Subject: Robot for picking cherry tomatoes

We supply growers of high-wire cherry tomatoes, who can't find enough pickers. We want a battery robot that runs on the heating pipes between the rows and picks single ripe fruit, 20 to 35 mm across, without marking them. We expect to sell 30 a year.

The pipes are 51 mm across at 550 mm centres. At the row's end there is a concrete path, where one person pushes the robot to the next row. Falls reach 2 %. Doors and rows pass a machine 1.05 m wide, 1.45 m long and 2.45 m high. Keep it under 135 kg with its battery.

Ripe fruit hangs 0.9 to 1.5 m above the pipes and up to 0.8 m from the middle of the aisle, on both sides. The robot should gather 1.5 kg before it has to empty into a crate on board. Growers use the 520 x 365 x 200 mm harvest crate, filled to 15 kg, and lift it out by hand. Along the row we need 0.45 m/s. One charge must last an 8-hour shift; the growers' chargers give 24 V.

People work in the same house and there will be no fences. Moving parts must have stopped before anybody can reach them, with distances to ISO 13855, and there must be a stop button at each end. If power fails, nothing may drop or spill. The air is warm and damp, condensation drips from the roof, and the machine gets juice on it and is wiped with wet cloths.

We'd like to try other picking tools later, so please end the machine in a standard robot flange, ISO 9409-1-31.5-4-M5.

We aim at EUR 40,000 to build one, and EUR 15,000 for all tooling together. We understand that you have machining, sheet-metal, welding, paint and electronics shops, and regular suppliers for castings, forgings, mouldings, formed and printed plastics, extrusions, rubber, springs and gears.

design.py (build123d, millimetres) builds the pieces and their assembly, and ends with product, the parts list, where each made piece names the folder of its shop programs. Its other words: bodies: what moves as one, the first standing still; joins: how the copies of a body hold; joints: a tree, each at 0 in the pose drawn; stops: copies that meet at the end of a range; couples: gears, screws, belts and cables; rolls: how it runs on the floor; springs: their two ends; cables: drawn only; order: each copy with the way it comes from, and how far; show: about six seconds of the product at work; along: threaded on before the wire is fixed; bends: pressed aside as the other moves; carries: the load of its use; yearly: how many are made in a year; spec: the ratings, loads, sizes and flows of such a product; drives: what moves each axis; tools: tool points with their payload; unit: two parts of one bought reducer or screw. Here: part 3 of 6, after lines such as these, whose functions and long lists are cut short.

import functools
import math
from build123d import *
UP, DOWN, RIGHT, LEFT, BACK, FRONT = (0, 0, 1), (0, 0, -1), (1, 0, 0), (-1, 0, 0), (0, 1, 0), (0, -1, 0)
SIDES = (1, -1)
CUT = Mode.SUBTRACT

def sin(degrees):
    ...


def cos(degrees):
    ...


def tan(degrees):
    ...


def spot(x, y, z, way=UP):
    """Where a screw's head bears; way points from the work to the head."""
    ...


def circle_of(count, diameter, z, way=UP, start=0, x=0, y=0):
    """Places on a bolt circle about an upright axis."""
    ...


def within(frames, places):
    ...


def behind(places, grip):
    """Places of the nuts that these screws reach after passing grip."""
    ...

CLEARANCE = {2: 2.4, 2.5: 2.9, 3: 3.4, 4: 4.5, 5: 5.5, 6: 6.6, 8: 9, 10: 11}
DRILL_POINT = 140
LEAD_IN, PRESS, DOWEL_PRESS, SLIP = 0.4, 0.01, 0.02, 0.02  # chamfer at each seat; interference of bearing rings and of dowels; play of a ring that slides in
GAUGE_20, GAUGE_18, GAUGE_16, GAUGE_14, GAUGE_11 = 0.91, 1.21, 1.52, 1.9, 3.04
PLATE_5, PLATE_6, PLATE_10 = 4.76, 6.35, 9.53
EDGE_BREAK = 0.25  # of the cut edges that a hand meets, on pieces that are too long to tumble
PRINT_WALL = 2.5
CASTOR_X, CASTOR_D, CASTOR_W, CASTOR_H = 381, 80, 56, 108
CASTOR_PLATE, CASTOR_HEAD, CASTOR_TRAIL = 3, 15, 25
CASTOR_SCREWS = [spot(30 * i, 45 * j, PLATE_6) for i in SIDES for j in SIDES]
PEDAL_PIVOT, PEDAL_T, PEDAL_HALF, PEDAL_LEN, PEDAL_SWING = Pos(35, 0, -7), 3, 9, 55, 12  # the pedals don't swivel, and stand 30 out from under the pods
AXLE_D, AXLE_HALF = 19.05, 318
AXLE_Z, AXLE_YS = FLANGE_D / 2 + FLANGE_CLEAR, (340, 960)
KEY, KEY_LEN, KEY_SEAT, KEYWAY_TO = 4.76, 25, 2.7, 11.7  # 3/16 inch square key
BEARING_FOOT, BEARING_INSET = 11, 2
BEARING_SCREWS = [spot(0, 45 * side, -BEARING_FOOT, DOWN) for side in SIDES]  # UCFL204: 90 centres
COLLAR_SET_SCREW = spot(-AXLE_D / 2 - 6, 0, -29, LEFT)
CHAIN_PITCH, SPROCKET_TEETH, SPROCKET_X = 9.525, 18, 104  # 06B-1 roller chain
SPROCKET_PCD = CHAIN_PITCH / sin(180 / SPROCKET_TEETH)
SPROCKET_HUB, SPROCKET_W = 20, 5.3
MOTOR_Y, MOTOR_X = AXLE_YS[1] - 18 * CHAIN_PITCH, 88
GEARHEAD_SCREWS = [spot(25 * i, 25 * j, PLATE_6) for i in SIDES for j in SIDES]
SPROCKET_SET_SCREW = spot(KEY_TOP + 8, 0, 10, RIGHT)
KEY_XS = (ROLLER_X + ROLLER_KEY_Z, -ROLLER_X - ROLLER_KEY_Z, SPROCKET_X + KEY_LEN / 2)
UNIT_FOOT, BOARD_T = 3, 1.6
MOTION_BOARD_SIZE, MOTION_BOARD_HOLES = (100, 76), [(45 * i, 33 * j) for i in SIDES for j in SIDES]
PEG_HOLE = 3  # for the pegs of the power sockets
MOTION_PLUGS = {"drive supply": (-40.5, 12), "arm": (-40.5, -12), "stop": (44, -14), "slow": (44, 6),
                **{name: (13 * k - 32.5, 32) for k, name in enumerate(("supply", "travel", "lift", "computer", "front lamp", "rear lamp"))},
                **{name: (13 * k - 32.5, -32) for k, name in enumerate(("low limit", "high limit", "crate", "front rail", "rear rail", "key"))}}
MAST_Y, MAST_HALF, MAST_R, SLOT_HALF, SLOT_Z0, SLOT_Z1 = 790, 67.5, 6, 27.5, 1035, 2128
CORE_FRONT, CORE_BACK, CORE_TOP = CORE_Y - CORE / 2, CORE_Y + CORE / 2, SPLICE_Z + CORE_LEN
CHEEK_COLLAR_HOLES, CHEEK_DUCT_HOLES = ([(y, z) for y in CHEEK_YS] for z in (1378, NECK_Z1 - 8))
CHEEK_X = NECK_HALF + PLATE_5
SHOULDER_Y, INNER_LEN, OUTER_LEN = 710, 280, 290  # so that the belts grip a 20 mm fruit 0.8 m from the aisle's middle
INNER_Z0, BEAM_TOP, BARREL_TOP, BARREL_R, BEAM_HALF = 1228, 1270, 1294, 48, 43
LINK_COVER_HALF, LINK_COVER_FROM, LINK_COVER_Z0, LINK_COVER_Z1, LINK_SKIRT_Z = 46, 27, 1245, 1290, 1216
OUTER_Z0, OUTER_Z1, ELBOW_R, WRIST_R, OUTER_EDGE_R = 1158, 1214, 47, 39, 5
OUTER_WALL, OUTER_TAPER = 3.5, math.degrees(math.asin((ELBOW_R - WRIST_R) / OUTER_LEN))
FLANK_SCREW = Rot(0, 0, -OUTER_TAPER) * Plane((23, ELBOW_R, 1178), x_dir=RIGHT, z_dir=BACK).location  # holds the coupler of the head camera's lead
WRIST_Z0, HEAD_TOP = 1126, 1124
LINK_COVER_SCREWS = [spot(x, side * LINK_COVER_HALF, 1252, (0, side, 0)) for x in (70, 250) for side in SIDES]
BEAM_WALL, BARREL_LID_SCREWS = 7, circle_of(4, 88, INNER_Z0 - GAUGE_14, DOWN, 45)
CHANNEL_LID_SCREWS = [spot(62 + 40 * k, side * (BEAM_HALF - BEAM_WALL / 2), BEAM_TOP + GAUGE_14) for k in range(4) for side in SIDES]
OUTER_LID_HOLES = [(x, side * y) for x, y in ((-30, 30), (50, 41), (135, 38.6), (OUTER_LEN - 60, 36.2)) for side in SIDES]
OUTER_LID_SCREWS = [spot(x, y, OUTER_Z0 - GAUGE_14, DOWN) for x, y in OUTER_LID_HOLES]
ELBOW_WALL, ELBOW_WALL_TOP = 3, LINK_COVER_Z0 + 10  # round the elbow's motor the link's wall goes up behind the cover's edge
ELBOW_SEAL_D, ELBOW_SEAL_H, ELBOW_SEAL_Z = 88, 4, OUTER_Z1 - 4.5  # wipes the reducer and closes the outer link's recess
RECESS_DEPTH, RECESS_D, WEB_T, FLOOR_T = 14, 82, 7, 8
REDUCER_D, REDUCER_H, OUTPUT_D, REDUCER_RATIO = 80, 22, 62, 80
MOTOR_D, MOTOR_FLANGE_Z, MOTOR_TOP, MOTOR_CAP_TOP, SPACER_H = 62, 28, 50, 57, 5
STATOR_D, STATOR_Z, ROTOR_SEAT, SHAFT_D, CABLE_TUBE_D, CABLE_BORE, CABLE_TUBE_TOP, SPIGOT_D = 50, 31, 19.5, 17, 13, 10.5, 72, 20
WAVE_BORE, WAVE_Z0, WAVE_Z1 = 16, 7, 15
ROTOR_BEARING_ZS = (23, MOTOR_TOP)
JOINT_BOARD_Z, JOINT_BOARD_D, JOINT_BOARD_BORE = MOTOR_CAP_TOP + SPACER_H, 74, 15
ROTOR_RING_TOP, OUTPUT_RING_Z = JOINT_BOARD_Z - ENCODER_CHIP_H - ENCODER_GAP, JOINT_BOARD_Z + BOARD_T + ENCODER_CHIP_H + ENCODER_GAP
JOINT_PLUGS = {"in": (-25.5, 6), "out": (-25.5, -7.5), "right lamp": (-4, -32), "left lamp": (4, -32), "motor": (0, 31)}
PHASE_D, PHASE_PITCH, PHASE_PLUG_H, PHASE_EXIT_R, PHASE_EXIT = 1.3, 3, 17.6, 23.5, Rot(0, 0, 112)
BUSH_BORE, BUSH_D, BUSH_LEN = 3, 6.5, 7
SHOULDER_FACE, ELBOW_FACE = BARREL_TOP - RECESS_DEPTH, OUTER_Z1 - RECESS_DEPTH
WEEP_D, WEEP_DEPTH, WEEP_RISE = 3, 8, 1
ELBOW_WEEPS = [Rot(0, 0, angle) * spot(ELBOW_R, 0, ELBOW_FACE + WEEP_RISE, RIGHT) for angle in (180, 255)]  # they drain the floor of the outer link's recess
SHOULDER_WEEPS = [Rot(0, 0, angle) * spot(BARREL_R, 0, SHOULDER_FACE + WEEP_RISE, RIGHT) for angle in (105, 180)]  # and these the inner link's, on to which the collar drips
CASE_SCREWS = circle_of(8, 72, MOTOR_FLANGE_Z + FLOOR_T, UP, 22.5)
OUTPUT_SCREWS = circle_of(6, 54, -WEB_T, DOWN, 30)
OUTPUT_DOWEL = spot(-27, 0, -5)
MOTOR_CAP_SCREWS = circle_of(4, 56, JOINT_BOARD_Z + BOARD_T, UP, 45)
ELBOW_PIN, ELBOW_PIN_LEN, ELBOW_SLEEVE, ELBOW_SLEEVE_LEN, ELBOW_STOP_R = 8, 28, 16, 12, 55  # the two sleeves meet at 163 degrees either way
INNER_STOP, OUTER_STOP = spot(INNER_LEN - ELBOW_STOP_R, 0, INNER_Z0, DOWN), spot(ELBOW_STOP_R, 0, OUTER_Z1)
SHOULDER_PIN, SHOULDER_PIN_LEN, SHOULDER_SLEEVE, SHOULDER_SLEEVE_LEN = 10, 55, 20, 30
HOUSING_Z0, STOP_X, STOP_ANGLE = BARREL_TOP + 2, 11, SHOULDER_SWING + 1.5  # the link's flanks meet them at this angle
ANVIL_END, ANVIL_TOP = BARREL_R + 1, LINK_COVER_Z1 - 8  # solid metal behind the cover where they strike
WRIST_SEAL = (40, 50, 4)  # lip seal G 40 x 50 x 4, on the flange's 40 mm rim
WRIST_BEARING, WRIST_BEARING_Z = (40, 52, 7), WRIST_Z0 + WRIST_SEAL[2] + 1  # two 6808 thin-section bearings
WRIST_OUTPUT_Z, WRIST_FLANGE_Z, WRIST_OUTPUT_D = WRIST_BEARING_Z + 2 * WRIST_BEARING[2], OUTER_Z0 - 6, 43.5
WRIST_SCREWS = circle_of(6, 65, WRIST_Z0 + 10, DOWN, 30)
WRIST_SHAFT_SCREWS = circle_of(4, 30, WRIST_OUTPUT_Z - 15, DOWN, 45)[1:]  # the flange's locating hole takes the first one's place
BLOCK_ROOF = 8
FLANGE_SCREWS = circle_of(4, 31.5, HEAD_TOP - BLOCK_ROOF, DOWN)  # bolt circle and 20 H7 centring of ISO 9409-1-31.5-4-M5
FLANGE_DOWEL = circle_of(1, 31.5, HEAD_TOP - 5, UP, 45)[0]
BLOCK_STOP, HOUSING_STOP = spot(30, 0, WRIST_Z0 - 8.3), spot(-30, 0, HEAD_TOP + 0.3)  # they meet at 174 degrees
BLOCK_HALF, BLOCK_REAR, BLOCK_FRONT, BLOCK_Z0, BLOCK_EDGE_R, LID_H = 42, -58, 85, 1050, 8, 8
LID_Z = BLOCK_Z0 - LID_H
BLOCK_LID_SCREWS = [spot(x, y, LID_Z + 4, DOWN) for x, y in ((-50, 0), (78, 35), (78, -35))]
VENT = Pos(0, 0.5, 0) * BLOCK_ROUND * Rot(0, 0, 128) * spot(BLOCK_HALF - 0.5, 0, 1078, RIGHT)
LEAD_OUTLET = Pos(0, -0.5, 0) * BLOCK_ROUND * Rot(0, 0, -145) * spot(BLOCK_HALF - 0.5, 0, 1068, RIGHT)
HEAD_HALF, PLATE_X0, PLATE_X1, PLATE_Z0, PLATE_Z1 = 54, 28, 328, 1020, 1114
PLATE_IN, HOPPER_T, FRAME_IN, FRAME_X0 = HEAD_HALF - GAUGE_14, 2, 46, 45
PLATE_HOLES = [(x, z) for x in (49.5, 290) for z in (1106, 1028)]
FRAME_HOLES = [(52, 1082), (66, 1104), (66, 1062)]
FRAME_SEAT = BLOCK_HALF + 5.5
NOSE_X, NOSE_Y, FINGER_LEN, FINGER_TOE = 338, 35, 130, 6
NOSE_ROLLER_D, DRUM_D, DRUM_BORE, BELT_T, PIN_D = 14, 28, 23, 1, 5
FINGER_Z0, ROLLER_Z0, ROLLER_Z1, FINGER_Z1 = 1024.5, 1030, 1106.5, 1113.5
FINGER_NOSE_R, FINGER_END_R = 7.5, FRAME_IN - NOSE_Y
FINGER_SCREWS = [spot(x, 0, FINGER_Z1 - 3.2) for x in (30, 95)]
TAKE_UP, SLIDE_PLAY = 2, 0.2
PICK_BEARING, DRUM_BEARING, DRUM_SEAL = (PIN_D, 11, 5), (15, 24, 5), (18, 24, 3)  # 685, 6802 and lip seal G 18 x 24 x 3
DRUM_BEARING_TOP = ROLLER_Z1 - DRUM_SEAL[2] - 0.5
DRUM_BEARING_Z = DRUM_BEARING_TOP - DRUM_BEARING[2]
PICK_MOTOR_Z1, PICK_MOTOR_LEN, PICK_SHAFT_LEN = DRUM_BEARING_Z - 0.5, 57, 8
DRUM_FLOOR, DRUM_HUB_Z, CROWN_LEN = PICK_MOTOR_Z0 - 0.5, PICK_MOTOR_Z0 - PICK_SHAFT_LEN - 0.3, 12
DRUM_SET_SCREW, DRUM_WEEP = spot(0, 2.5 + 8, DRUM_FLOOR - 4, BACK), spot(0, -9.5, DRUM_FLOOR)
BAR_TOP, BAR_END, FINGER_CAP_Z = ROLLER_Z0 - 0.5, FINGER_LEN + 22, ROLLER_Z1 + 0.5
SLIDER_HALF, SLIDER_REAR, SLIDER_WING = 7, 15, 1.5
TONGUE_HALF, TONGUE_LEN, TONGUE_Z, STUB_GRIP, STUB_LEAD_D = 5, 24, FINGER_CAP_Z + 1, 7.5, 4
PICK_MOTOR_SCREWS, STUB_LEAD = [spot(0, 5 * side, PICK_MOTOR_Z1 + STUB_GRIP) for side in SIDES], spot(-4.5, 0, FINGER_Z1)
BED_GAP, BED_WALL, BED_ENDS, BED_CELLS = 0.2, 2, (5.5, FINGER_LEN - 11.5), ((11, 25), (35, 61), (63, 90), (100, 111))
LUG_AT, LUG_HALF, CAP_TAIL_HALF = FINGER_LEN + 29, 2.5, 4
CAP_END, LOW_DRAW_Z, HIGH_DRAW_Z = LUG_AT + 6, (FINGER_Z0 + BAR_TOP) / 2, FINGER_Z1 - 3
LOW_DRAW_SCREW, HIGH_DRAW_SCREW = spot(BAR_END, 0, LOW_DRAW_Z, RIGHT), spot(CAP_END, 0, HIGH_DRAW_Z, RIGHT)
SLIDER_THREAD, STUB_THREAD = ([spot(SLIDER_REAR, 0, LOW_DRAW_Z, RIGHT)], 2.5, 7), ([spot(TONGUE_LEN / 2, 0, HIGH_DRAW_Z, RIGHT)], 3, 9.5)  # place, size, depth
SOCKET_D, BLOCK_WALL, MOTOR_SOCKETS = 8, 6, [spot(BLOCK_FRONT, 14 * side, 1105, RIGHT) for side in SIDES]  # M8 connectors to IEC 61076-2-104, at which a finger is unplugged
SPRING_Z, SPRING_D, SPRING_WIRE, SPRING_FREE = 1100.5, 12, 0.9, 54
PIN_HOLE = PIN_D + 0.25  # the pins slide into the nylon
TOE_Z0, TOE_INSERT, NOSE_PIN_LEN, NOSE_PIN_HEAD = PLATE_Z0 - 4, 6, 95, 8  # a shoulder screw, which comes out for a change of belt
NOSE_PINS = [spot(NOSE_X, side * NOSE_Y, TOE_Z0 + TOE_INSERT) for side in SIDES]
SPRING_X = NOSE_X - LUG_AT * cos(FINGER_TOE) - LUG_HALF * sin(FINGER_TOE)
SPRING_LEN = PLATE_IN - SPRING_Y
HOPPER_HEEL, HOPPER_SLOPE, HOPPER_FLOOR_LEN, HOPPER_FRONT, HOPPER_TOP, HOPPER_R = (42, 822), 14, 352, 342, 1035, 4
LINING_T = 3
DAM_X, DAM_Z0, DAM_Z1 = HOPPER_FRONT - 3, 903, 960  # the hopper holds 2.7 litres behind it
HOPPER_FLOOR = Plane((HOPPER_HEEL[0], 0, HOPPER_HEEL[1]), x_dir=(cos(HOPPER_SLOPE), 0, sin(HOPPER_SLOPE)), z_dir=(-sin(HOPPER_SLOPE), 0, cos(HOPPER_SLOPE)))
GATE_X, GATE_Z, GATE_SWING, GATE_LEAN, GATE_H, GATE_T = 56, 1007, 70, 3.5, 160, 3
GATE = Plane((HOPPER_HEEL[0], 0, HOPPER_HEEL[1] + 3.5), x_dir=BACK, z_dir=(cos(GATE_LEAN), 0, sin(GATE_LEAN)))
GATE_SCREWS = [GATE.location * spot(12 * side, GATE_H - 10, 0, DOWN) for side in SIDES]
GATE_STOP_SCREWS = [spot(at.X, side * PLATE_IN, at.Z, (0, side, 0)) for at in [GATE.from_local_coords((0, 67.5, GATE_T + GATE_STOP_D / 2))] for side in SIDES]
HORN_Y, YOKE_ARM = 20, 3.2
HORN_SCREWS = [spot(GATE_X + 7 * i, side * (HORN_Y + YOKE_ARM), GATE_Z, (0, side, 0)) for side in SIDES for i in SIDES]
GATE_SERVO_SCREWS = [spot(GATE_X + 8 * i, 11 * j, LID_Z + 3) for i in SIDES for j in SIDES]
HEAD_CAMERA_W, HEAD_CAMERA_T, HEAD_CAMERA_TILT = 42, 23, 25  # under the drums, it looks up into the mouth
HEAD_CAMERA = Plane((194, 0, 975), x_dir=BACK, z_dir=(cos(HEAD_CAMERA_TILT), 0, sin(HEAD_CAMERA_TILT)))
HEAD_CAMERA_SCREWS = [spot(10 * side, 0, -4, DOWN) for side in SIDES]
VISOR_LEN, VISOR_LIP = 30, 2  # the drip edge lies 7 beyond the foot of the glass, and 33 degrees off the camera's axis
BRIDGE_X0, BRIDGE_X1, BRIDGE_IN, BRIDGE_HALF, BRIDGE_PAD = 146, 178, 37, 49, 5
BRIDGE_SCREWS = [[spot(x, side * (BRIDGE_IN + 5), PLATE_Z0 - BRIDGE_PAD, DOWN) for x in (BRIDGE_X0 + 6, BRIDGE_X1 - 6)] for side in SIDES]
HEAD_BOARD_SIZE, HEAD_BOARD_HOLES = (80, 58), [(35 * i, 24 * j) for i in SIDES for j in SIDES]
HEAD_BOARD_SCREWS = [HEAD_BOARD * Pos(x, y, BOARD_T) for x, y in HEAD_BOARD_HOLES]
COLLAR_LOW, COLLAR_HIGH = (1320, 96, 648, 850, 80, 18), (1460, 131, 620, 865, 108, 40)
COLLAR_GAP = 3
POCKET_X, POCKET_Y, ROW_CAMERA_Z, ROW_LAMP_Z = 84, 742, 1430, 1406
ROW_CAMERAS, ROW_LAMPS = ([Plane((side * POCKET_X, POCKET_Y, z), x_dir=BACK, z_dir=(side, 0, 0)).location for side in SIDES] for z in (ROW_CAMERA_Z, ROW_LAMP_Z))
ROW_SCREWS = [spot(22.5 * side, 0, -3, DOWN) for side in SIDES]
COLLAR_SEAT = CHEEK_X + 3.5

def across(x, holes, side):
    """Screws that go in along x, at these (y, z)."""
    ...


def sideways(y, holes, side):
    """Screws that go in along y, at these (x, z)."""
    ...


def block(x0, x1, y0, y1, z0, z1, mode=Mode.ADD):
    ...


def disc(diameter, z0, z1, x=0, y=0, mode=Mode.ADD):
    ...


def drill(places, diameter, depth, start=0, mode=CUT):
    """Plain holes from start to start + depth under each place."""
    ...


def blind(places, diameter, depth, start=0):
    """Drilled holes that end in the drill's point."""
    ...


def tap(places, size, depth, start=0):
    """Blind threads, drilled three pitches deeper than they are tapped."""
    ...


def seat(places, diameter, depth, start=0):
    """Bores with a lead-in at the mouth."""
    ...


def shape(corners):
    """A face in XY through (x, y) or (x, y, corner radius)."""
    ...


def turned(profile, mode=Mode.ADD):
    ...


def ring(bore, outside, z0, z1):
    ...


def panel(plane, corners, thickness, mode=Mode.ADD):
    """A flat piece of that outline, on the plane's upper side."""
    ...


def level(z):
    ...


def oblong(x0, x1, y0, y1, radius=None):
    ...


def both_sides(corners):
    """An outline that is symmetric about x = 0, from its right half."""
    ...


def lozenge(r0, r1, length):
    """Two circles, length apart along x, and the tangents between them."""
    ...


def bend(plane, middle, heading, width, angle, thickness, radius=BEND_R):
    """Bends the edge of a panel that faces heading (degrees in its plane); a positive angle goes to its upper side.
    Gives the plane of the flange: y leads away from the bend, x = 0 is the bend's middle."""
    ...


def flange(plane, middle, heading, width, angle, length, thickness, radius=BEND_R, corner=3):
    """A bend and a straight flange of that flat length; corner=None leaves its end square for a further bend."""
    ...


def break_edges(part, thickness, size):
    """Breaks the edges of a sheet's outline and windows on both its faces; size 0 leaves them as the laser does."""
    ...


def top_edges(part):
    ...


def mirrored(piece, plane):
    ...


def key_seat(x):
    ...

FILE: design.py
def collar_body(inset):
    sections = []
    for (z, half, y0, y1, r0, r1), up in zip((COLLAR_LOW, COLLAR_HIGH), SIDES):
        sections.append(level(z + up * inset) * shape(both_sides([(half - inset, y0 + inset, r0 - inset), (half - inset, y1 - inset, r1 - inset)])))
    solid = Solid.make_loft([section.outer_wire() for section in sections], ruled=True)
    low, *_, high = solid.faces().sort_by(Axis.Z)
    return solid.fillet(7 - inset, low.edges() + high.edges())


@functools.cache
def collar_half():
    z0, z1 = COLLAR_LOW[0], COLLAR_HIGH[0]
    notch = lambda more: oblong(-MAST_HALF - COLLAR_GAP - more, MAST_HALF + COLLAR_GAP + more, MAST_Y - COLLAR_GAP - more, CORE_BACK, 8 + more)
    window = lambda more: oblong(POCKET_Y - 46 - more, POCKET_Y + 46 + more, ROW_LAMP_Z - 8 - more, ROW_CAMERA_Z + 14 + more, 4 + more)
    screws = across(COLLAR_SEAT, CHEEK_COLLAR_HOLES, 1)
    with BuildPart() as room:
        add(collar_body(PRINT_WALL))
        panel(level(z0), notch(PRINT_WALL), z1 - z0, CUT)
        panel(Plane.YZ.offset(POCKET_X - 3), window(2), 60, CUT)
        drill(screws, 13, 110, COLLAR_SEAT - CHEEK_X - 110)
    with BuildPart() as part:
        add(collar_body(0))
        panel(level(z0), notch(0), z1 - z0, CUT)
        add(room.part, mode=CUT)
        split(bisect_by=Plane.YZ.offset(0.3))
        disc(MOTOR_D + 4, z0, z0 + 5, y=SHOULDER_Y, mode=CUT)
        block(0, CHEEK_X + 0.5, SHOULDER_Y, MAST_Y, z0, z0 + 5, CUT)
        block(0, CHEEK_X + 6, MAST_Y - 5.6, MAST_Y, z0, z1 - 10, CUT)
        panel(Plane.YZ.offset(POCKET_X), window(0), 60, CUT)  # for the row camera and its lamp
        drill(within(ROW_CAMERAS[:1] + ROW_LAMPS[:1], ROW_SCREWS), CLEARANCE[3], 3)
        drill(ROW_CAMERAS[:1] + ROW_LAMPS[:1], 10, 3)
        drill(screws, 8.5, 110, -110)
        drill(screws, CLEARANCE[4], 4)
    return part.part


def make_right_collar():
    """A gutter under the seam takes what drips through it to the front wall, clear of the shoulder's board."""
    roof, half, wall = COLLAR_HIGH[0] - PRINT_WALL, 7, 1.5
    front, rear = COLLAR_HIGH[2] + 11, MAST_Y - COLLAR_GAP - PRINT_WALL - 0.3
    with BuildPart() as part:
        add(collar_half())
        panel(Plane.YZ.offset(-half), [(front, roof - 13), (rear, roof - 6), (rear, roof - 0.3), (front, roof - 0.3)], 2 * half)
        block(half - wall, half, front, rear, roof - 1, roof + 1)
        panel(Plane.YZ.offset(wall - half), [(front, roof - 13 + wall), (rear - wall, roof - 6 + wall), (rear - wall, roof), (front, roof)], 2 * (half - wall), CUT)
    return part.part


def make_left_collar():
    return mirrored(collar_half(), Plane.YZ)


# ================================================================ joint module
ROTOR_BEARING_SEAT = 26 - PRESS  # bearing 6803
MOTOR_HOUSING = [(23.5, REDUCER_H - 2), (43.97, REDUCER_H - 2, LEAD_IN), (43.97, REDUCER_H), (REDUCER_D, REDUCER_H, LEAD_IN), (REDUCER_D, MOTOR_FLANGE_Z, LEAD_IN),
                 (MOTOR_D, MOTOR_FLANGE_Z), (MOTOR_D, MOTOR_TOP, LEAD_IN), (STATOR_D + 0.04, MOTOR_TOP, LEAD_IN), (STATOR_D + 0.04, STATOR_Z), (44, STATOR_Z),
                 (44, MOTOR_FLANGE_Z), (ROTOR_BEARING_SEAT, MOTOR_FLANGE_Z, LEAD_IN), (ROTOR_BEARING_SEAT, ROTOR_BEARING_ZS[0]), (23.5, ROTOR_BEARING_ZS[0])]
MOTOR_CAP = [(26 + SLIP, MOTOR_TOP - 2, LEAD_IN), (STATOR_D, MOTOR_TOP - 2, LEAD_IN), (STATOR_D, MOTOR_TOP), (MOTOR_D, MOTOR_TOP), (MOTOR_D, MOTOR_CAP_TOP, LEAD_IN),
             (23.5, MOTOR_CAP_TOP), (23.5, MOTOR_TOP + 5.2), (26 + SLIP, MOTOR_TOP + 5.2)]  # the upper bearing finds its place, and is bonded there
SHAFT_FIT = SHAFT_D + PRESS
ROTOR_SHAFT = [(14, WAVE_Z0), (WAVE_BORE - 0.04, WAVE_Z0, 0.3), (WAVE_BORE - 0.04, WAVE_Z1), (SHAFT_FIT, WAVE_Z1, 0.3), (SHAFT_FIT, MOTOR_FLANGE_Z), (ROTOR_SEAT, MOTOR_FLANGE_Z),
               (ROTOR_SEAT, MOTOR_TOP, LEAD_IN), (SHAFT_FIT, MOTOR_TOP), (SHAFT_FIT, ROTOR_RING_TOP, LEAD_IN), (14, ROTOR_RING_TOP)]
CABLE_TUBE = [(CABLE_BORE, -WEB_T, 0.8), (SPIGOT_D - 0.03, -WEB_T, LEAD_IN), (SPIGOT_D - 0.03, 0.1), (45.97, 0.1), (45.97, 3, LEAD_IN), (CABLE_TUBE_D, 3),
              (CABLE_TUBE_D, CABLE_TUBE_TOP, 0.3), (CABLE_BORE, CABLE_TUBE_TOP, 0.5)]
MOTOR_LEAD_HOLE = PHASE_EXIT * spot(PHASE_EXIT_R, 0, MOTOR_CAP_TOP)


def make_motor_housing():
    with BuildPart() as part:
        turned(MOTOR_HOUSING)
        drill(CASE_SCREWS, CLEARANCE[3], MOTOR_FLANGE_Z - REDUCER_H, FLOOR_T)
        tap(MOTOR_CAP_SCREWS, 3, 8, JOINT_BOARD_Z + BOARD_T - MOTOR_TOP)
    return part.part


def make_motor_cap():
    with BuildPart() as part:
        turned(MOTOR_CAP)
        drill(MOTOR_CAP_SCREWS, CLEARANCE[3], 20)
        drill([MOTOR_LEAD_HOLE], BUSH_D, 10)
    return part.part


def make_rotor_shaft():
    with BuildPart() as part:
        turned(ROTOR_SHAFT)
    return part.part


def make_cable_tube():
    """Turns with the output: it centres the link, shields the cables from the rotor, and carries the output's magnet ring."""
    with BuildPart() as part:
        turned(CABLE_TUBE)
    return part.part

def make_joint_board():
    with BuildPart() as part:
        ring(JOINT_BOARD_BORE, JOINT_BOARD_D, 0, BOARD_T)
        drill(circle_of(4, 56, BOARD_T, UP, 45), 3.2, BOARD_T)
        drill([spot(JOINT_PLUGS[name][0] - 5.82, JOINT_PLUGS[name][1], BOARD_T) for name in ("in", "out")], PEG_HOLE, BOARD_T)  # Micro-Fit 3.0
    return part.part


def output_seat(face):
    """The recess of a link in which a reducer's output is bolted."""
    at = [Pos(0, 0, face)]
    seat([spot(0, 0, face + RECESS_DEPTH)], RECESS_D, RECESS_DEPTH)
    seat(at, SPIGOT_D, WEB_T)
    drill(within(at, OUTPUT_SCREWS), CLEARANCE[4], WEB_T)
    drill([spot(OUTPUT_DOWEL.position.X, OUTPUT_DOWEL.position.Y, face)], 3 - DOWEL_PRESS, WEB_T)


def elbow_stop_hole(place):
    blind([place], ELBOW_PIN - DOWEL_PRESS, ELBOW_PIN_LEN - ELBOW_SLEEVE_LEN + 1)


# ================================================================ links
def make_inner_link():
    """A barrel under the shoulder, and a channel to the cup that carries the elbow module."""
    inside, wall_end, flange_z = BEAM_HALF - BEAM_WALL, INNER_LEN - 18, INNER_Z0 + FLOOR_T
    rib_x, rib_half, rib_top = INNER_STOP.position.X, 12, INNER_Z0 + 22
    with BuildPart() as part:
        with BuildSketch(level(INNER_Z0)) as plan:
            Circle(BARREL_R)
            add(lozenge(BEAM_HALF, BEAM_HALF, INNER_LEN))
            fillet(plan.vertices().filter_by_position(Axis.X, 10, 30), 12)
        extrude(amount=ANVIL_TOP - INNER_Z0)
        chamfer(part.faces().sort_by(Axis.Z)[0].edges(), EDGE_BREAK)
        block(ANVIL_END, 2 * INNER_LEN, -BARREL_R, BARREL_R, BEAM_TOP, ANVIL_TOP, CUT)
        disc(2 * BARREL_R, ANVIL_TOP, BARREL_TOP)
        panel(level(INNER_Z0 + 3), oblong(56, rib_x - rib_half, -inside, inside, 10), 40, CUT)
        panel(level(flange_z), oblong(rib_x + rib_half, INNER_LEN, -inside, inside, 10), 40, CUT)
        disc(2 * (BEAM_HALF - ELBOW_WALL), flange_z, BEAM_TOP, x=INNER_LEN, mode=CUT)
        block(100, wall_end, -inside, inside, rib_top, BEAM_TOP, CUT)  # leaves a cross rib for the elbow's stop
        block(wall_end, 2 * INNER_LEN, -BARREL_R, BARREL_R, ELBOW_WALL_TOP, BEAM_TOP, CUT)
        with BuildSketch(level(INNER_Z0)):  # room for the output's screws, and the cables' way into the channel
            Circle(BARREL_R - 8.5)
            add(lozenge(12, 12, 58))
        extrude(amount=SHOULDER_FACE - WEB_T - INNER_Z0, mode=CUT)
        output_seat(SHOULDER_FACE)
        blind(SHOULDER_WEEPS, WEEP_D, WEEP_DEPTH)
        elbow_stop_hole(INNER_STOP)
        seat([spot(INNER_LEN, 0, INNER_Z0, DOWN)], MOTOR_D + 0.05, FLOOR_T)
        drill(within([Pos(INNER_LEN, 0, ELBOW_FACE)], CASE_SCREWS), CLEARANCE[3], FLOOR_T)
        drill(LINK_COVER_SCREWS, 3, BEAM_WALL, LINK_COVER_HALF - BEAM_HALF)
        tap(BARREL_LID_SCREWS + CHANNEL_LID_SCREWS, 3, 8, GAUGE_14)
    return part.part


def make_channel_lid():
    """Closes the inner link to a box, against the twist of the bent arm."""
    with BuildPart() as part:
        panel(level(BEAM_TOP), oblong(ANVIL_END + 2, 190, -BEAM_HALF, BEAM_HALF, 2), GAUGE_14)
        drill(CHANNEL_LID_SCREWS, CLEARANCE[3], GAUGE_14)
    return part.part


def make_barrel_lid():
    with BuildPart() as part:
        with BuildSketch(level(INNER_Z0 - GAUGE_14)):
            Circle(BARREL_R)
            add(lozenge(20, 20, 58))
        extrude(amount=GAUGE_14)
        drill(BARREL_LID_SCREWS, CLEARANCE[3], GAUGE_14)
    return part.part


def make_link_cover():
    """Lies over the inner link and runs down round the elbow."""
    with BuildPart() as room:
        panel(level(LINK_SKIRT_Z), lozenge(BEAM_HALF + 0.5, BEAM_HALF + 0.5, INNER_LEN), LINK_COVER_Z1 - PRINT_WALL - LINK_SKIRT_Z)
        fillet(top_edges(room), 8 - PRINT_WALL)
        drill(LINK_COVER_SCREWS, 10, LINK_COVER_HALF - BEAM_HALF)  # pads
        for side in SIDES:  # and where the shoulder's stops strike
            block(LINK_COVER_FROM, ANVIL_END, side * BEAM_HALF, side * LINK_COVER_HALF, HOUSING_Z0 - SHOULDER_SLEEVE_LEN, ANVIL_TOP - 0.5, CUT)
    with BuildPart() as part:
        panel(level(LINK_SKIRT_Z), lozenge(LINK_COVER_HALF, LINK_COVER_HALF, INNER_LEN), LINK_COVER_Z1 - LINK_SKIRT_Z)
        fillet(top_edges(part), 8)
        add(room.part, mode=CUT)
        panel(Plane.XZ.offset(-60), [(-60, 1200), (INNER_LEN + 18, 1200), (INNER_LEN + 18, LINK_COVER_Z0, 12), (LINK_COVER_FROM, LINK_COVER_Z0, 12),
                                     (LINK_COVER_FROM, 1300), (-60, 1300)], 120, CUT)
        disc(2 * BARREL_R + 1, LINK_SKIRT_Z, BARREL_TOP, mode=CUT)
        drill(LINK_COVER_SCREWS, CLEARANCE[3], 4)
    return part.part


def make_outer_link():
    """Hollowed from below, with the elbow's recess in its top and the wrist actuator's room at its end."""
    wall, bore = OUTER_WALL, 57
    with BuildSketch(level(OUTER_Z0)) as room:
        add(lozenge(ELBOW_R - wall, WRIST_R - wall, OUTER_LEN))
        with Locations((OUTER_LEN, 0)):
            Rectangle(84, 100, mode=CUT)
        with Locations(*OUTER_LID_HOLES):
            Circle(4.5, mode=CUT)
        offset(amount=-8.2)
        offset(amount=8.2)
    with BuildPart() as part:
        panel(level(OUTER_Z0), lozenge(ELBOW_R, WRIST_R, OUTER_LEN), OUTER_Z1 - OUTER_Z0)
        fillet(top_edges(part), OUTER_EDGE_R)
        extrude(room.sketch, ELBOW_FACE - WEB_T - OUTER_Z0, dir=UP, mode=CUT)
        panel(level(OUTER_Z0), oblong(ELBOW_STOP_R + 13, OUTER_LEN - 42, -31, 31, 10), OUTER_Z1 - 3 - OUTER_Z0, CUT)
        block(OUTER_LEN - 50, OUTER_LEN, -11, 11, OUTER_Z0, OUTER_Z1 - 3, CUT)
        disc(bore, OUTER_Z0, OUTER_Z1 - 3, x=OUTER_LEN, mode=CUT)
        output_seat(ELBOW_FACE)
        seat([spot(0, 0, OUTER_Z1)], ELBOW_SEAL_D, OUTER_Z1 - ELBOW_SEAL_Z)
        blind(ELBOW_WEEPS, WEEP_D, WEEP_DEPTH)
        elbow_stop_hole(OUTER_STOP)
        drill([FLANK_SCREW], CLEARANCE[3], wall + 1)
        tap(OUTER_LID_SCREWS, 3, 8, GAUGE_14)
        tap(within([Pos(OUTER_LEN, 0, 0)], WRIST_SCREWS), 3, 10, OUTER_Z0 - WRIST_Z0 - 10)
    return part.part


def make_link_lid(edge_break=EDGE_BREAK):
    with BuildPart() as part:
        panel(level(OUTER_Z0 - GAUGE_14), lozenge(ELBOW_R, WRIST_R, OUTER_LEN), GAUGE_14)
        disc(2 * WRIST_R + 0.6, WRIST_Z0, OUTER_Z0, x=OUTER_LEN, mode=CUT)
        block(OUTER_LEN - 16, 2 * OUTER_LEN, -50, 50, WRIST_Z0, OUTER_Z0, CUT)
        drill(OUTER_LID_SCREWS, CLEARANCE[3], GAUGE_14)
        break_edges(part, GAUGE_14, edge_break)
    return part.part


WRIST_HOUSING = [(WRIST_SEAL[1], WRIST_Z0, LEAD_IN), (2 * WRIST_R, WRIST_Z0, 1), (2 * WRIST_R, OUTER_Z0), (72.05, OUTER_Z0, LEAD_IN), (72.05, WRIST_FLANGE_Z),
                 (WRIST_BEARING[1] - PRESS, WRIST_FLANGE_Z, LEAD_IN), (WRIST_BEARING[1] - PRESS, WRIST_BEARING_Z), (49, WRIST_BEARING_Z), (49, WRIST_Z0 + WRIST_SEAL[2]),
                 (WRIST_SEAL[1], WRIST_Z0 + WRIST_SEAL[2])]
WRIST_SHAFT = [(SPIGOT_D, HEAD_TOP, LEAD_IN), (WRIST_SEAL[0], HEAD_TOP, 1), (WRIST_SEAL[0], WRIST_BEARING_Z - 0.7), (42, WRIST_BEARING_Z - 0.7), (42, WRIST_BEARING_Z), (WRIST_BEARING[0] + PRESS, WRIST_BEARING_Z),
               (WRIST_BEARING[0] + PRESS, WRIST_OUTPUT_Z, LEAD_IN), (SPIGOT_D - 0.03, WRIST_OUTPUT_Z), (SPIGOT_D - 0.03, WRIST_OUTPUT_Z + 2, LEAD_IN),
               (11, WRIST_OUTPUT_Z + 2, LEAD_IN), (11, HEAD_TOP + 4), (SPIGOT_D, HEAD_TOP + 4)]


def make_wrist_housing():
    with BuildPart() as part:
        turned(WRIST_HOUSING)
        drill(WRIST_SCREWS, CLEARANCE[3], WRIST_FLANGE_Z - WRIST_Z0 - 10)
        drill(WRIST_SCREWS, 6.5, 10, -10)
        blind(behind([HOUSING_STOP], 0), 3 - DOWEL_PRESS, 11)
    return part.part


def make_wrist_shaft():
    with BuildPart() as part:
        turned(WRIST_SHAFT)
        drill(WRIST_SHAFT_SCREWS, CLEARANCE[3], 15)
        drill(WRIST_SHAFT_SCREWS, 6.2, 6, -6)
        tap(FLANGE_SCREWS, 5, 10, BLOCK_ROOF)
        blind(behind([FLANGE_DOWEL], -5), 5.02, 7)
    return part.part


# ================================================================ head
def block_outline(inset=0, corner=9):
    half = BLOCK_HALF - inset
    return shape([(BLOCK_REAR + inset, -half, half - 0.5), (BLOCK_FRONT - inset, -half, corner), (BLOCK_FRONT - inset, half, corner), (BLOCK_REAR + inset, half, half - 0.5)])


def block_room():
    """The pocket of the wrist block, which leaves metal for the lid's three screws."""
    with BuildSketch() as room:
        add(block_outline(BLOCK_WALL, 10))
        with Locations(*[(place.position.X, place.position.Y) for place in BLOCK_LID_SCREWS]):
            Circle(5, mode=CUT)
        offset(amount=-9.8)
        offset(amount=9.8)
    return room.sketch.face()


def make_wrist_block():
    with BuildPart() as part:
        panel(level(BLOCK_Z0), block_outline(), HEAD_TOP - BLOCK_Z0)
        fillet(top_edges(part), BLOCK_EDGE_R)
        turned([(0, HEAD_TOP), (SPIGOT_D - 0.03, HEAD_TOP), (SPIGOT_D - 0.03, HEAD_TOP + 3, LEAD_IN), (0, HEAD_TOP + 3)])
        panel(level(BLOCK_Z0), block_room(), HEAD_TOP - BLOCK_ROOF - BLOCK_Z0, CUT)
        disc(12, BLOCK_Z0, HEAD_TOP + 3, mode=CUT)
        drill(FLANGE_SCREWS, CLEARANCE[5], BLOCK_ROOF)
        for pin, size in ((FLANGE_DOWEL, 5), (BLOCK_STOP, 3)):
            drill([spot(pin.position.X, pin.position.Y, HEAD_TOP)], size - DOWEL_PRESS, BLOCK_ROOF)
        tap(BLOCK_LID_SCREWS, 3, 8, 4)
        drill([LEAD_OUTLET], BUSH_D, 9)
        drill(MOTOR_SOCKETS, SOCKET_D + 0.2, 9)
        drill([VENT], 6, 9)
        for side in SIDES:
            drill(sideways(BLOCK_HALF, FRAME_HOLES, side), 4, 9)
    return part.part


def make_block_lid():
    """Carries the head's board above and the gate servo below."""
    with BuildPart() as part:
        panel(level(LID_Z), block_outline(), LID_H)
        fillet(part.faces().sort_by(Axis.Z)[0].edges(), 4)
        panel(level(LID_Z + 3), block_room(), LID_H, CUT)
        drill(HEAD_BOARD_SCREWS, 8, 8, BOARD_T, Mode.ADD)
        drill(HEAD_BOARD_SCREWS, 4, 6.5, BOARD_T)
        drill(BLOCK_LID_SCREWS, CLEARANCE[3], 4)
        drill(BLOCK_LID_SCREWS, 6.5, 4, -4)
        drill(GATE_SERVO_SCREWS, CLEARANCE[2.5], 3)
        disc(8, LID_Z, LID_Z + 3, x=GATE_X, mode=CUT)
    return part.part


def make_camera_bridge():
    """Hangs under both side frames. Its roof reaches out over the camera's glass, and sheds juice and fruit to the rear."""
    low, high, back, front, web = HEAD_CAMERA_W / 2 + 0.5, HEAD_CAMERA_W / 2 + 3.5, -4, HEAD_CAMERA_T + VISOR_LEN, 3
    corner = lambda up, out: (lambda point: (point.X, point.Z))(HEAD_CAMERA.from_local_coords((0, up, out)))
    with BuildPart() as part:
        panel(HEAD_CAMERA.offset(back), oblong(-BRIDGE_HALF, BRIDGE_HALF, low, high), front - back)
        panel(HEAD_CAMERA.offset(front - VISOR_LIP), oblong(-BRIDGE_HALF, BRIDGE_HALF, low - VISOR_LIP, low), VISOR_LIP)
        panel(HEAD_CAMERA.offset(back), both_sides([(HEAD_CAMERA_W / 2, -10, 5), (HEAD_CAMERA_W / 2, low)]), -back)
        for side, y in zip(SIDES, (BRIDGE_HALF, web - BRIDGE_HALF)):
            panel(Plane.XZ.offset(-y), [(BRIDGE_X0, PLATE_Z0), (BRIDGE_X0, PLATE_Z0 - BRIDGE_PAD), corner(low, back), corner(low, front), corner(high, front), (BRIDGE_X1 + 20, PLATE_Z0)], web)
            block(BRIDGE_X0, BRIDGE_X1, side * BRIDGE_IN, side * BRIDGE_HALF, PLATE_Z0 - BRIDGE_PAD, PLATE_Z0)
        drill(sum(BRIDGE_SCREWS, []), CLEARANCE[3], BRIDGE_PAD)
        drill(within([HEAD_CAMERA.location], HEAD_CAMERA_SCREWS), CLEARANCE[3], -back)
    return part.part


def bare_board(size, holes):
    with BuildPart() as part:
        panel(Plane.XY, oblong(-size[0] / 2, size[0] / 2, -size[1] / 2, size[1] / 2, 3), BOARD_T)
        drill([spot(x, y, BOARD_T) for x, y in holes], 3.2, BOARD_T)
    return part.part


def make_head_board():
    return bare_board(HEAD_BOARD_SIZE, HEAD_BOARD_HOLES)


def make_motion_board():
    x, y = MOTION_PLUGS["drive supply"]
    with BuildPart() as part:
        add(bare_board(MOTION_BOARD_SIZE, MOTION_BOARD_HOLES))
        drill([spot(x + 6.17 * side, y + 3.18, BOARD_T) for side in SIDES], PEG_HOLE, BOARD_T)  # Mega-Fit
    return part.part


def stop_peg():
    """Where the peg stands against which the spring holds the left finger."""
    along, radius = LUG_AT + 5, 3
    aside = CAP_TAIL_HALF + 5 * tan(FINGER_TOE) + radius / cos(FINGER_TOE)
    return NOSE_X - along * cos(FINGER_TOE) + aside * sin(FINGER_TOE), NOSE_Y - along * sin(FINGER_TOE) - aside * cos(FINGER_TOE), radius


@functools.cache
def make_left_side_frame():
    """A rail over the belt, a window frame behind the side plate, and a toe under the nose roller."""
    tip, side = NOSE_X + 6.5, Plane.XZ.offset(-PLATE_IN)
    peg_x, peg_y, peg_r = stop_peg()
    screws = sideways(FRAME_SEAT, FRAME_HOLES, 1)
    with BuildPart() as part:
        panel(level(PLATE_Z1), [(FRAME_X0, HEAD_HALF), (FRAME_X0, BLOCK_HALF), (BLOCK_FRONT + 2, BLOCK_HALF), (BLOCK_FRONT + 14, 34), (peg_x - 20, 34), (peg_x - 6, peg_y - 5, 4),
                                (peg_x + 6, peg_y - 5, 4), (peg_x + 20, 38), (NOSE_X - 30, 38), (NOSE_X - 10, NOSE_Y - 8), (tip, NOSE_Y - 8, 7), (tip, HEAD_HALF, 12)], HEAD_TOP - PLATE_Z1)
        panel(side, oblong(FRAME_X0, NOSE_X - 29, PLATE_Z0, PLATE_Z1), PLATE_IN - FRAME_IN)
        block(FRAME_X0, BLOCK_FRONT - 9, BLOCK_HALF, FRAME_IN, BLOCK_Z0, PLATE_Z1)
        panel(level(PLATE_Z0), [(NOSE_X - 59, FRAME_IN), (NOSE_X - 10, NOSE_Y - 8), (tip, NOSE_Y - 8, 7), (tip, PLATE_IN - HOPPER_T, 10), (NOSE_X - 59, PLATE_IN - HOPPER_T)], FINGER_Z0 - 0.2 - PLATE_Z0)
        for x0, x1 in ((BLOCK_FRONT + 5, SPRING_X - 15), (SPRING_X + 10, NOSE_X - 52)):
            panel(side, oblong(x0, x1, ROLLER_Z0 - 1, TONGUE_Z + 1, 4), 10, CUT)
        block(FRAME_X0, tip, PLATE_IN - HOPPER_T, PLATE_IN, PLATE_Z0, HOPPER_TOP + 0.5, CUT)  # rebate for the hopper
        disc(2 * peg_r, ROLLER_Z1 + 1.5, PLATE_Z1, peg_x, peg_y)
        block(BRIDGE_X0, BRIDGE_X1, BRIDGE_IN, FRAME_IN, PLATE_Z0, ROLLER_Z0 - 1)  # lug for the camera's bridge
        drill(BRIDGE_SCREWS[0], 4, 7, BRIDGE_PAD)
        disc(11, TOE_Z0, PLATE_Z0, NOSE_X, NOSE_Y)
        drill(NOSE_PINS[:1], 5, TOE_INSERT)
        drill(behind(NOSE_PINS[:1], 0), PIN_HOLE, NOSE_PIN_LEN)
        drill(behind(NOSE_PINS[:1], 0), NOSE_PIN_HEAD + 0.5, 10, NOSE_PIN_LEN - 0.3)
        drill(sideways(PLATE_IN, [(SPRING_X, SPRING_Z)], 1), SPRING_D + 1.5, 10)
        drill(sideways(PLATE_IN, PLATE_HOLES, 1), 4, 10.1)
        drill(screws, CLEARANCE[4], 6)
        drill(screws, 8, 6, -6)
    return part.part


def make_right_side_frame():
    return mirrored(make_left_side_frame(), Plane.XZ)


def make_side_plate(edge_break=EDGE_BREAK):
    with BuildPart() as part:
        panel(Plane.XZ, oblong(PLATE_X0, PLATE_X1, PLATE_Z0, PLATE_Z1, 1.5), GAUGE_14)
        drill(sideways(0, PLATE_HOLES, 1), CLEARANCE[3], GAUGE_14)
        break_edges(part, GAUGE_14, edge_break)
    return part.part


def make_finger():
    """The lower bar, and the hollow bed on which the belt slides: a fruit in the mouth bears on it and opens the finger."""
    wedge = lambda inset: lozenge(NOSE_ROLLER_D / 2 - inset, DRUM_D / 2 - inset, FINGER_LEN)
    guide = lambda half: oblong(FINGER_LEN - SLIDER_HALF - TAKE_UP, FINGER_LEN + SLIDER_REAR + TAKE_UP, -half - SLIDE_PLAY, half + SLIDE_PLAY)
    with BuildPart() as part:
        panel(level(BAR_TOP), wedge(BED_GAP), FINGER_CAP_Z - BAR_TOP)
        block(*BED_ENDS, -DRUM_D, DRUM_D, BAR_TOP, FINGER_CAP_Z, Mode.INTERSECT)
        for diameter, x in ((NOSE_ROLLER_D, 0), (DRUM_D, FINGER_LEN - TAKE_UP)):
            disc(diameter + 1.5, BAR_TOP, FINGER_CAP_Z, x, mode=CUT)
        panel(level(FINGER_Z0), lozenge(FINGER_NOSE_R, FINGER_END_R, FINGER_LEN), BAR_TOP - FINGER_Z0)
        panel(level(FINGER_Z0), [(FINGER_LEN, -FINGER_END_R), (BAR_END, -FINGER_END_R, 8), (BAR_END, FINGER_END_R, 8), (FINGER_LEN, FINGER_END_R)], BAR_TOP - FINGER_Z0)
        for x0, x1 in BED_CELLS:  # each drains downward
            panel(level(BAR_TOP + BED_WALL), (wedge(BED_GAP + BED_WALL) & shape(oblong(x0, x1, -DRUM_D, DRUM_D))).face(), FINGER_CAP_Z - BAR_TOP - 2 * BED_WALL, CUT)
            panel(level(FINGER_Z0), oblong(x0 + 1, x1 - 1, -4, 4, 3), BAR_TOP + BED_WALL - FINGER_Z0, CUT)
        panel(level(FINGER_Z0), guide(SLIDER_HALF), BAR_TOP - FINGER_Z0, CUT)
        panel(level(BAR_TOP - SLIDER_WING), guide(SLIDER_HALF + SLIDER_WING), SLIDER_WING, CUT)
        drill([LOW_DRAW_SCREW], CLEARANCE[2.5], 6)
        drill(FINGER_SCREWS, 4, 10, 3)
        disc(7, FINGER_Z0, ROLLER_Z0)
        disc(PIN_HOLE, FINGER_Z0, ROLLER_Z0, mode=CUT)
    return part.part


def make_finger_cap():
    """The upper bar: its slot guides the motor's stub, and the spring bears on the lug at its tail."""
    z0, reach, half = FINGER_CAP_Z, TONGUE_LEN / 2 + TAKE_UP, TONGUE_HALF + SLIDE_PLAY
    wedge = lambda wide, start: [(x, side * (wide + (x - LUG_AT) * tan(FINGER_TOE))) for x, side in ((start, -1), (CAP_END, -1), (CAP_END, 1), (start, 1))]
    with BuildPart() as part:
        panel(level(z0), lozenge(FINGER_NOSE_R, FINGER_END_R, FINGER_LEN), FINGER_Z1 - z0)
        panel(level(z0), [(FINGER_LEN, -FINGER_END_R), (LUG_AT - 12, -9), *wedge(CAP_TAIL_HALF, LUG_AT), (LUG_AT - 12, 9), (FINGER_LEN, FINGER_END_R)], FINGER_Z1 - z0)
        panel(level(SPRING_Z - SPRING_D / 2 - 1), wedge(LUG_HALF, LUG_AT - 7), FINGER_Z1 - SPRING_Z + SPRING_D / 2 + 1)
        drill([spot(LUG_AT, 6, SPRING_Z, BACK)], SPRING_D - 3, 12, mode=Mode.ADD)  # pegs for the spring
        disc(7, ROLLER_Z1, z0)
        disc(PIN_HOLE, ROLLER_Z1, FINGER_Z1, mode=CUT)
        panel(level(z0), Pos(FINGER_LEN - TAKE_UP, 0) * lozenge(DRUM_D / 2 + 0.5, DRUM_D / 2 + 0.5, 2 * TAKE_UP), TONGUE_Z + SLIDE_PLAY - z0, CUT)
        block(FINGER_LEN - reach, FINGER_LEN + reach, -half, half, z0, FINGER_Z1, CUT)
        drill([HIGH_DRAW_SCREW], CLEARANCE[3], CAP_END - FINGER_LEN)
        drill(FINGER_SCREWS, CLEARANCE[3], 4)
        drill(FINGER_SCREWS, 6.2, 4, -4)
    return part.part


def make_bearing_slider():
    """Carries the drum's lower bearing in the finger's slot."""
    with BuildPart() as part:
        for z, half in ((FINGER_Z0, SLIDER_HALF), (BAR_TOP - SLIDER_WING, SLIDER_HALF + SLIDER_WING)):
            panel(level(z), oblong(-SLIDER_HALF, SLIDER_REAR, -half, half, 1), BAR_TOP - z)
        seat([spot(0, 0, FINGER_Z0, DOWN)], PICK_BEARING[1] + SLIP, BAR_TOP - FINGER_Z0)
        tap(*SLIDER_THREAD)
    return part.part


PICK_SEAT, DRUM_SEAT, STUB_FIT, JOURNAL_FIT = PICK_BEARING[1] - 0.06, DRUM_BEARING[1] + SLIP, DRUM_BEARING[0] + PRESS, PIN_D + PRESS / 2
ROLLER_SPACER_D, ROLLER_SPACER_WALL, ROLLER_SPACER_Z0, ROLLER_SPACER_Z1 = 6.35, 0.5, ROLLER_Z0 + PICK_BEARING[2], ROLLER_Z1 - PICK_BEARING[2]
NOSE_ROLLER = [(PICK_SEAT, ROLLER_Z0, 0.3), (NOSE_ROLLER_D, ROLLER_Z0), (NOSE_ROLLER_D, ROLLER_Z1), (PICK_SEAT, ROLLER_Z1, 0.3), (PICK_SEAT, ROLLER_Z1 - 5),
               (9, ROLLER_Z1 - 5), (9, ROLLER_Z0 + 5), (PICK_SEAT, ROLLER_Z0 + 5)]
DRUM = [(0, FINGER_Z0), (JOURNAL_FIT, FINGER_Z0, 0.3), (JOURNAL_FIT, BAR_TOP), (6.5, BAR_TOP), (6.5, ROLLER_Z0), (DRUM_D - 0.6, ROLLER_Z0), (DRUM_D, ROLLER_Z0 + CROWN_LEN),
        (DRUM_D, ROLLER_Z1 - CROWN_LEN), (DRUM_D - 0.6, ROLLER_Z1), (DRUM_SEAT, ROLLER_Z1, LEAD_IN), (DRUM_SEAT, DRUM_BEARING_Z), (DRUM_BORE, DRUM_BEARING_Z),
        (DRUM_BORE, DRUM_FLOOR), (6, DRUM_FLOOR), (6, DRUM_HUB_Z), (0, DRUM_HUB_Z - 3 / tan(DRILL_POINT / 2))]
MOTOR_STUB = [(0, PICK_MOTOR_Z1), (STUB_FIT, PICK_MOTOR_Z1, LEAD_IN), (STUB_FIT, DRUM_BEARING_TOP), (DRUM_SEAL[0], DRUM_BEARING_TOP, LEAD_IN), (DRUM_SEAL[0], FINGER_CAP_Z),
              (DRUM_D, FINGER_CAP_Z), (DRUM_D, TONGUE_Z), (TONGUE_LEN, TONGUE_Z), (TONGUE_LEN, FINGER_Z1, 0.3), (0, FINGER_Z1)]


def make_motor_stub():
    """Bears the drum's upper bearing and its seal under a brim, and takes the motor's torque to the cap by its tongue; the motor's screws are set in sealant."""
    with BuildPart() as part:
        turned(MOTOR_STUB)
        for side in SIDES:
            block(-TONGUE_LEN, TONGUE_LEN, side * TONGUE_HALF, side * TONGUE_LEN, TONGUE_Z, FINGER_Z1, CUT)
        drill(PICK_MOTOR_SCREWS, CLEARANCE[2.5], STUB_GRIP)
        drill(PICK_MOTOR_SCREWS, 5, 10, -10)
        drill([STUB_LEAD], BUSH_D, BUSH_LEN)
        drill([STUB_LEAD], STUB_LEAD_D, FINGER_Z1 - PICK_MOTOR_Z1)
        tap(*STUB_THREAD)
    return part.part


def make_nose_roller():
    with BuildPart() as part:
        turned(NOSE_ROLLER)
    return part.part


def make_roller_spacer():
    """Lies on the nose pin between the inner rings of the roller's bearings."""
    with BuildPart() as part:
        ring(ROLLER_SPACER_D - 2 * ROLLER_SPACER_WALL, ROLLER_SPACER_D, ROLLER_SPACER_Z0, ROLLER_SPACER_Z1)
    return part.part


def make_drum():
    """Crowned and knurled, with its gearmotor sealed inside."""
    with BuildPart() as part:
        turned(DRUM)
        drill([DRUM_SET_SCREW], 3, 14, -5)
        drill([DRUM_WEEP], 2, DRUM_FLOOR - ROLLER_Z0)  # lets condensate out
    return part.part


def make_finger_spring():
    with BuildPart() as part:
        ring(SPRING_D - 2 * SPRING_WIRE, SPRING_D, 0, SPRING_LEN)
    return part.part

def make_hopper():
    """One sheet, bent hot: a floor that falls to the gate, and two sides that go up behind the side plates."""
    half = PLATE_IN - HOPPER_T - HOPPER_R
    with BuildPart() as part:
        panel(HOPPER_FLOOR, oblong(0, HOPPER_FLOOR_LEN, -half, half), HOPPER_T)
        for side in SIDES:
            wall = bend(HOPPER_FLOOR, (HOPPER_FLOOR_LEN / 2, side * half), 90 * side, HOPPER_FLOOR_LEN, 90, HOPPER_T, HOPPER_R)
            flat = lambda x, z, *radius: (*tuple(wall.to_local_coords(Vector(x, 0, z)))[:2], *radius)
            lip, heel = side * HOPPER_FLOOR_LEN / 2, -side * HOPPER_FLOOR_LEN / 2
            panel(wall, [(heel, 0), (lip, 0), (lip, 3), flat(HOPPER_FRONT, 926, 14), flat(HOPPER_FRONT, PLATE_Z0, 2), flat(PLATE_X1 - 3, PLATE_Z0, 2),
                         flat(PLATE_X1 - 3, HOPPER_TOP, 2), flat(PLATE_X0 + 1, HOPPER_TOP, 2)], HOPPER_T)
            drill(sideways(PLATE_IN, PLATE_HOLES[1::2], side), CLEARANCE[3], HOPPER_T)
        drill(GATE_STOP_SCREWS, CLEARANCE[3], HOPPER_T)
    return part.part


def make_dam():
    """Glued between the hopper's sides, it keeps the fruit in while the arm swings."""
    web, half = Plane((DAM_X, 0, 0), x_dir=FRONT, z_dir=LEFT), PLATE_IN - 2 * HOPPER_T - HOPPER_R
    with BuildPart() as part:
        panel(web, oblong(-half, half, DAM_Z0, DAM_Z1), HOPPER_T)
        for side in SIDES:
            flange(web, (side * half, (DAM_Z0 + DAM_Z1) / 2), 90 - 90 * side, DAM_Z1 - DAM_Z0, 90, 14, HOPPER_T, HOPPER_R)
    return part.part


def make_lining():
    with BuildPart() as part:
        panel(Plane.XY, oblong(10, HOPPER_FLOOR_LEN - 20, -45, 45, 5), LINING_T)
    return part.part


def make_gate():
    half = PLATE_IN - HOPPER_T - 1
    with BuildPart() as part:
        panel(GATE, oblong(-half, half, 0, GATE_H, 5), GATE_T)
        drill(GATE_SCREWS, CLEARANCE[3], GATE_T)
    return part.part


def make_gate_yoke():
    """Joins the gate to the servo's horn and idler."""
    bar, reach = GATE.offset(GATE_T), HORN_Y + YOKE_ARM
    corner = lambda up, out: (lambda point: (point.X, point.Z))(bar.from_local_coords((0, up, out)))
    with BuildPart() as part:
        panel(bar, oblong(-reach, reach, GATE_H - 18, GATE_H - 2), 7)
        for y in (reach, -HORN_Y):
            panel(Plane.XZ.offset(-y), [corner(GATE_H - 18, 0), corner(GATE_H - 18, 7), (GATE_X + 12, GATE_Z - 8, 8), (GATE_X + 12, GATE_Z + 9, 8),
                                        (GATE_X - 14, GATE_Z + 9, 8), corner(GATE_H - 2, 0)], YOKE_ARM)
        drill(GATE_SCREWS, 4, 7, GATE_T)
        drill(HORN_SCREWS, CLEARANCE[2.5], YOKE_ARM)
    return part.part


# ================================================================ bought units, by their outer sizes
def make_castor_plate():
    """The top plate and swivel head, with the fork in which a pedal can lie."""
    side, half, reach = Plane(PEDAL_PIVOT.position, x_dir=RIGHT, z_dir=FRONT), PEDAL_T / 2, 12
    low = Vector(0, -half).rotate(Axis.Z, -PEDAL_SWING)
    with BuildPart() as part:
        panel(level(-CASTOR_PLATE), oblong(-41, 41, -56, 56, 8), CASTOR_PLATE)
        disc(64, -CASTOR_HEAD, -CASTOR_PLATE)
        disc(40.1, -CASTOR_HEAD, -CASTOR_PLATE - 2, mode=CUT)
        panel(side.offset(-PEDAL_HALF - 3), oblong(-10, reach, -7, 4), 2 * PEDAL_HALF + 6)
        panel(side.offset(-PEDAL_HALF - 0.1), [(0, half), (low.X, low.Y), (reach, low.Y - (reach - low.X) * tan(PEDAL_SWING)), (reach, half)], 2 * PEDAL_HALF + 0.2, CUT)
        drill([side.offset(PEDAL_HALF + 3).location], PEDAL_T + 0.1, 2 * PEDAL_HALF + 6)
        drill(CASTOR_SCREWS, CLEARANCE[8], CASTOR_PLATE, PLATE_6)
    return part.part


def make_castor_pedal():
    edge = [(0, PEDAL_HALF), (PEDAL_LEN - 36, PEDAL_HALF), (PEDAL_LEN - 28, 20, 5), (PEDAL_LEN, 20, 10)]
    with BuildPart() as part:
        panel(level(-PEDAL_T / 2), edge + [(x, -y, *radius) for x, y, *radius in reversed(edge)], PEDAL_T)
        Cylinder(PEDAL_T / 2, 2 * PEDAL_HALF + 6, rotation=(90, 0, 0))
    return part.part


def make_castor_fork():
    axle_z, crown, half = CASTOR_D / 2 - CASTOR_H, -CASTOR_HEAD - 0.1, CASTOR_W / 2 + 3.5
    with BuildPart() as part:
        block(-half, half, -26, 26, crown - 4, crown)
        disc(40, crown, -CASTOR_PLATE - 2.1)
        for x in (half - 3, -half):
            panel(Plane.YZ.offset(x), [(26, crown - 4), (-26, crown - 4), (-CASTOR_TRAIL - 12, axle_z - 11, 8), (8 - CASTOR_TRAIL, axle_z - 11, 8)], 3)
        drill([spot(half + 2.5, -CASTOR_TRAIL, axle_z, RIGHT)], 12, 2 * half + 5, mode=Mode.ADD)
    return part.part


def make_castor_wheel():
    with BuildPart() as part:
        ring(12.1, CASTOR_D, -CASTOR_W / 2, CASTOR_W / 2)
        fillet([edge for edge in part.edges().filter_by(GeomType.CIRCLE) if edge.radius > 20], 6)
    return part.part


def make_flange_bearing():
    with BuildPart() as part:
        panel(level(-BEARING_FOOT), [(0, -74, 9), (33, 0, 28), (0, 74, 9), (-33, 0, 28)], BEARING_FOOT)
        disc(54, -25, 0)
        disc(29.1, -25, 0, mode=CUT)
        drill(BEARING_SCREWS, 12, BEARING_FOOT)
    return part.part


def make_bearing_insert():
    with BuildPart() as part:
        ring(AXLE_D, 29, -33.3, -BEARING_INSET)
        drill([COLLAR_SET_SCREW], 6, 8)
    return part.part


def make_key():
    with BuildPart() as part:
        with BuildSketch(level(AXLE_D / 2 - KEY_SEAT)):
            SlotOverall(KEY_LEN, KEY)
        extrude(amount=KEY)
    return part.part


def make_sprocket():
    with BuildPart() as part:
        disc(42, 0, SPROCKET_HUB)
        disc(SPROCKET_PCD + 4.5, SPROCKET_HUB, SPROCKET_HUB + SPROCKET_W)
        drill(circle_of(SPROCKET_TEETH, SPROCKET_PCD + 0.6, SPROCKET_HUB + SPROCKET_W), 7, SPROCKET_W)
        disc(AXLE_D + 0.02, 0, 30, mode=CUT)
        block(0, KEYWAY_TO, -KEY / 2, KEY / 2, 0, 30, CUT)
        drill([SPROCKET_SET_SCREW], 5, 12, -2)
    return part.part


def loop(r0, r1, length, thickness, z0, z1):
    """An endless band round two wheels."""
    panel(level(z0), lozenge(r0 + thickness, r1 + thickness, length), z1 - z0)
    panel(level(z0), lozenge(r0, r1, length), z1 - z0, CUT)


def make_chain():
    """Side plates on both sides of the teeth, and the backs of the rollers between them."""
    span, pitch_r = AXLE_YS[1] - MOTOR_Y, SPROCKET_PCD / 2
    with BuildPart() as part:
        loop(pitch_r - 4.1, pitch_r - 4.1, span, 8.2, SPROCKET_HUB - 2.5, SPROCKET_HUB + SPROCKET_W + 2.5)
        panel(level(SPROCKET_HUB - 0.2), lozenge(pitch_r + 2.25, pitch_r + 2.25, span), SPROCKET_W + 0.4, CUT)
    return part.part


def make_travel_gearmotor():
    with BuildPart() as part:
        panel(level(-60), oblong(-40, 40, -40, 40, 5), 60)
        turned([(0, -200), (66, -200, 3), (66, -152), (76, -152, 2), (76, -60), (0, -60)])
        disc(34, 0, 4)
        disc(AXLE_D + 0.1, -20, 4, mode=CUT)
        drill([spot(place.position.X, place.position.Y, 0) for place in GEARHEAD_SCREWS], 6, 16)
    return part.part


def make_travel_shaft():
    with BuildPart() as part:
        drill([spot(SPROCKET_X + 30, 0, 0, RIGHT)], AXLE_D, SPROCKET_X + 50 - MOTOR_X, mode=Mode.ADD)
        key_seat(KEY_XS[2])
    return part.part
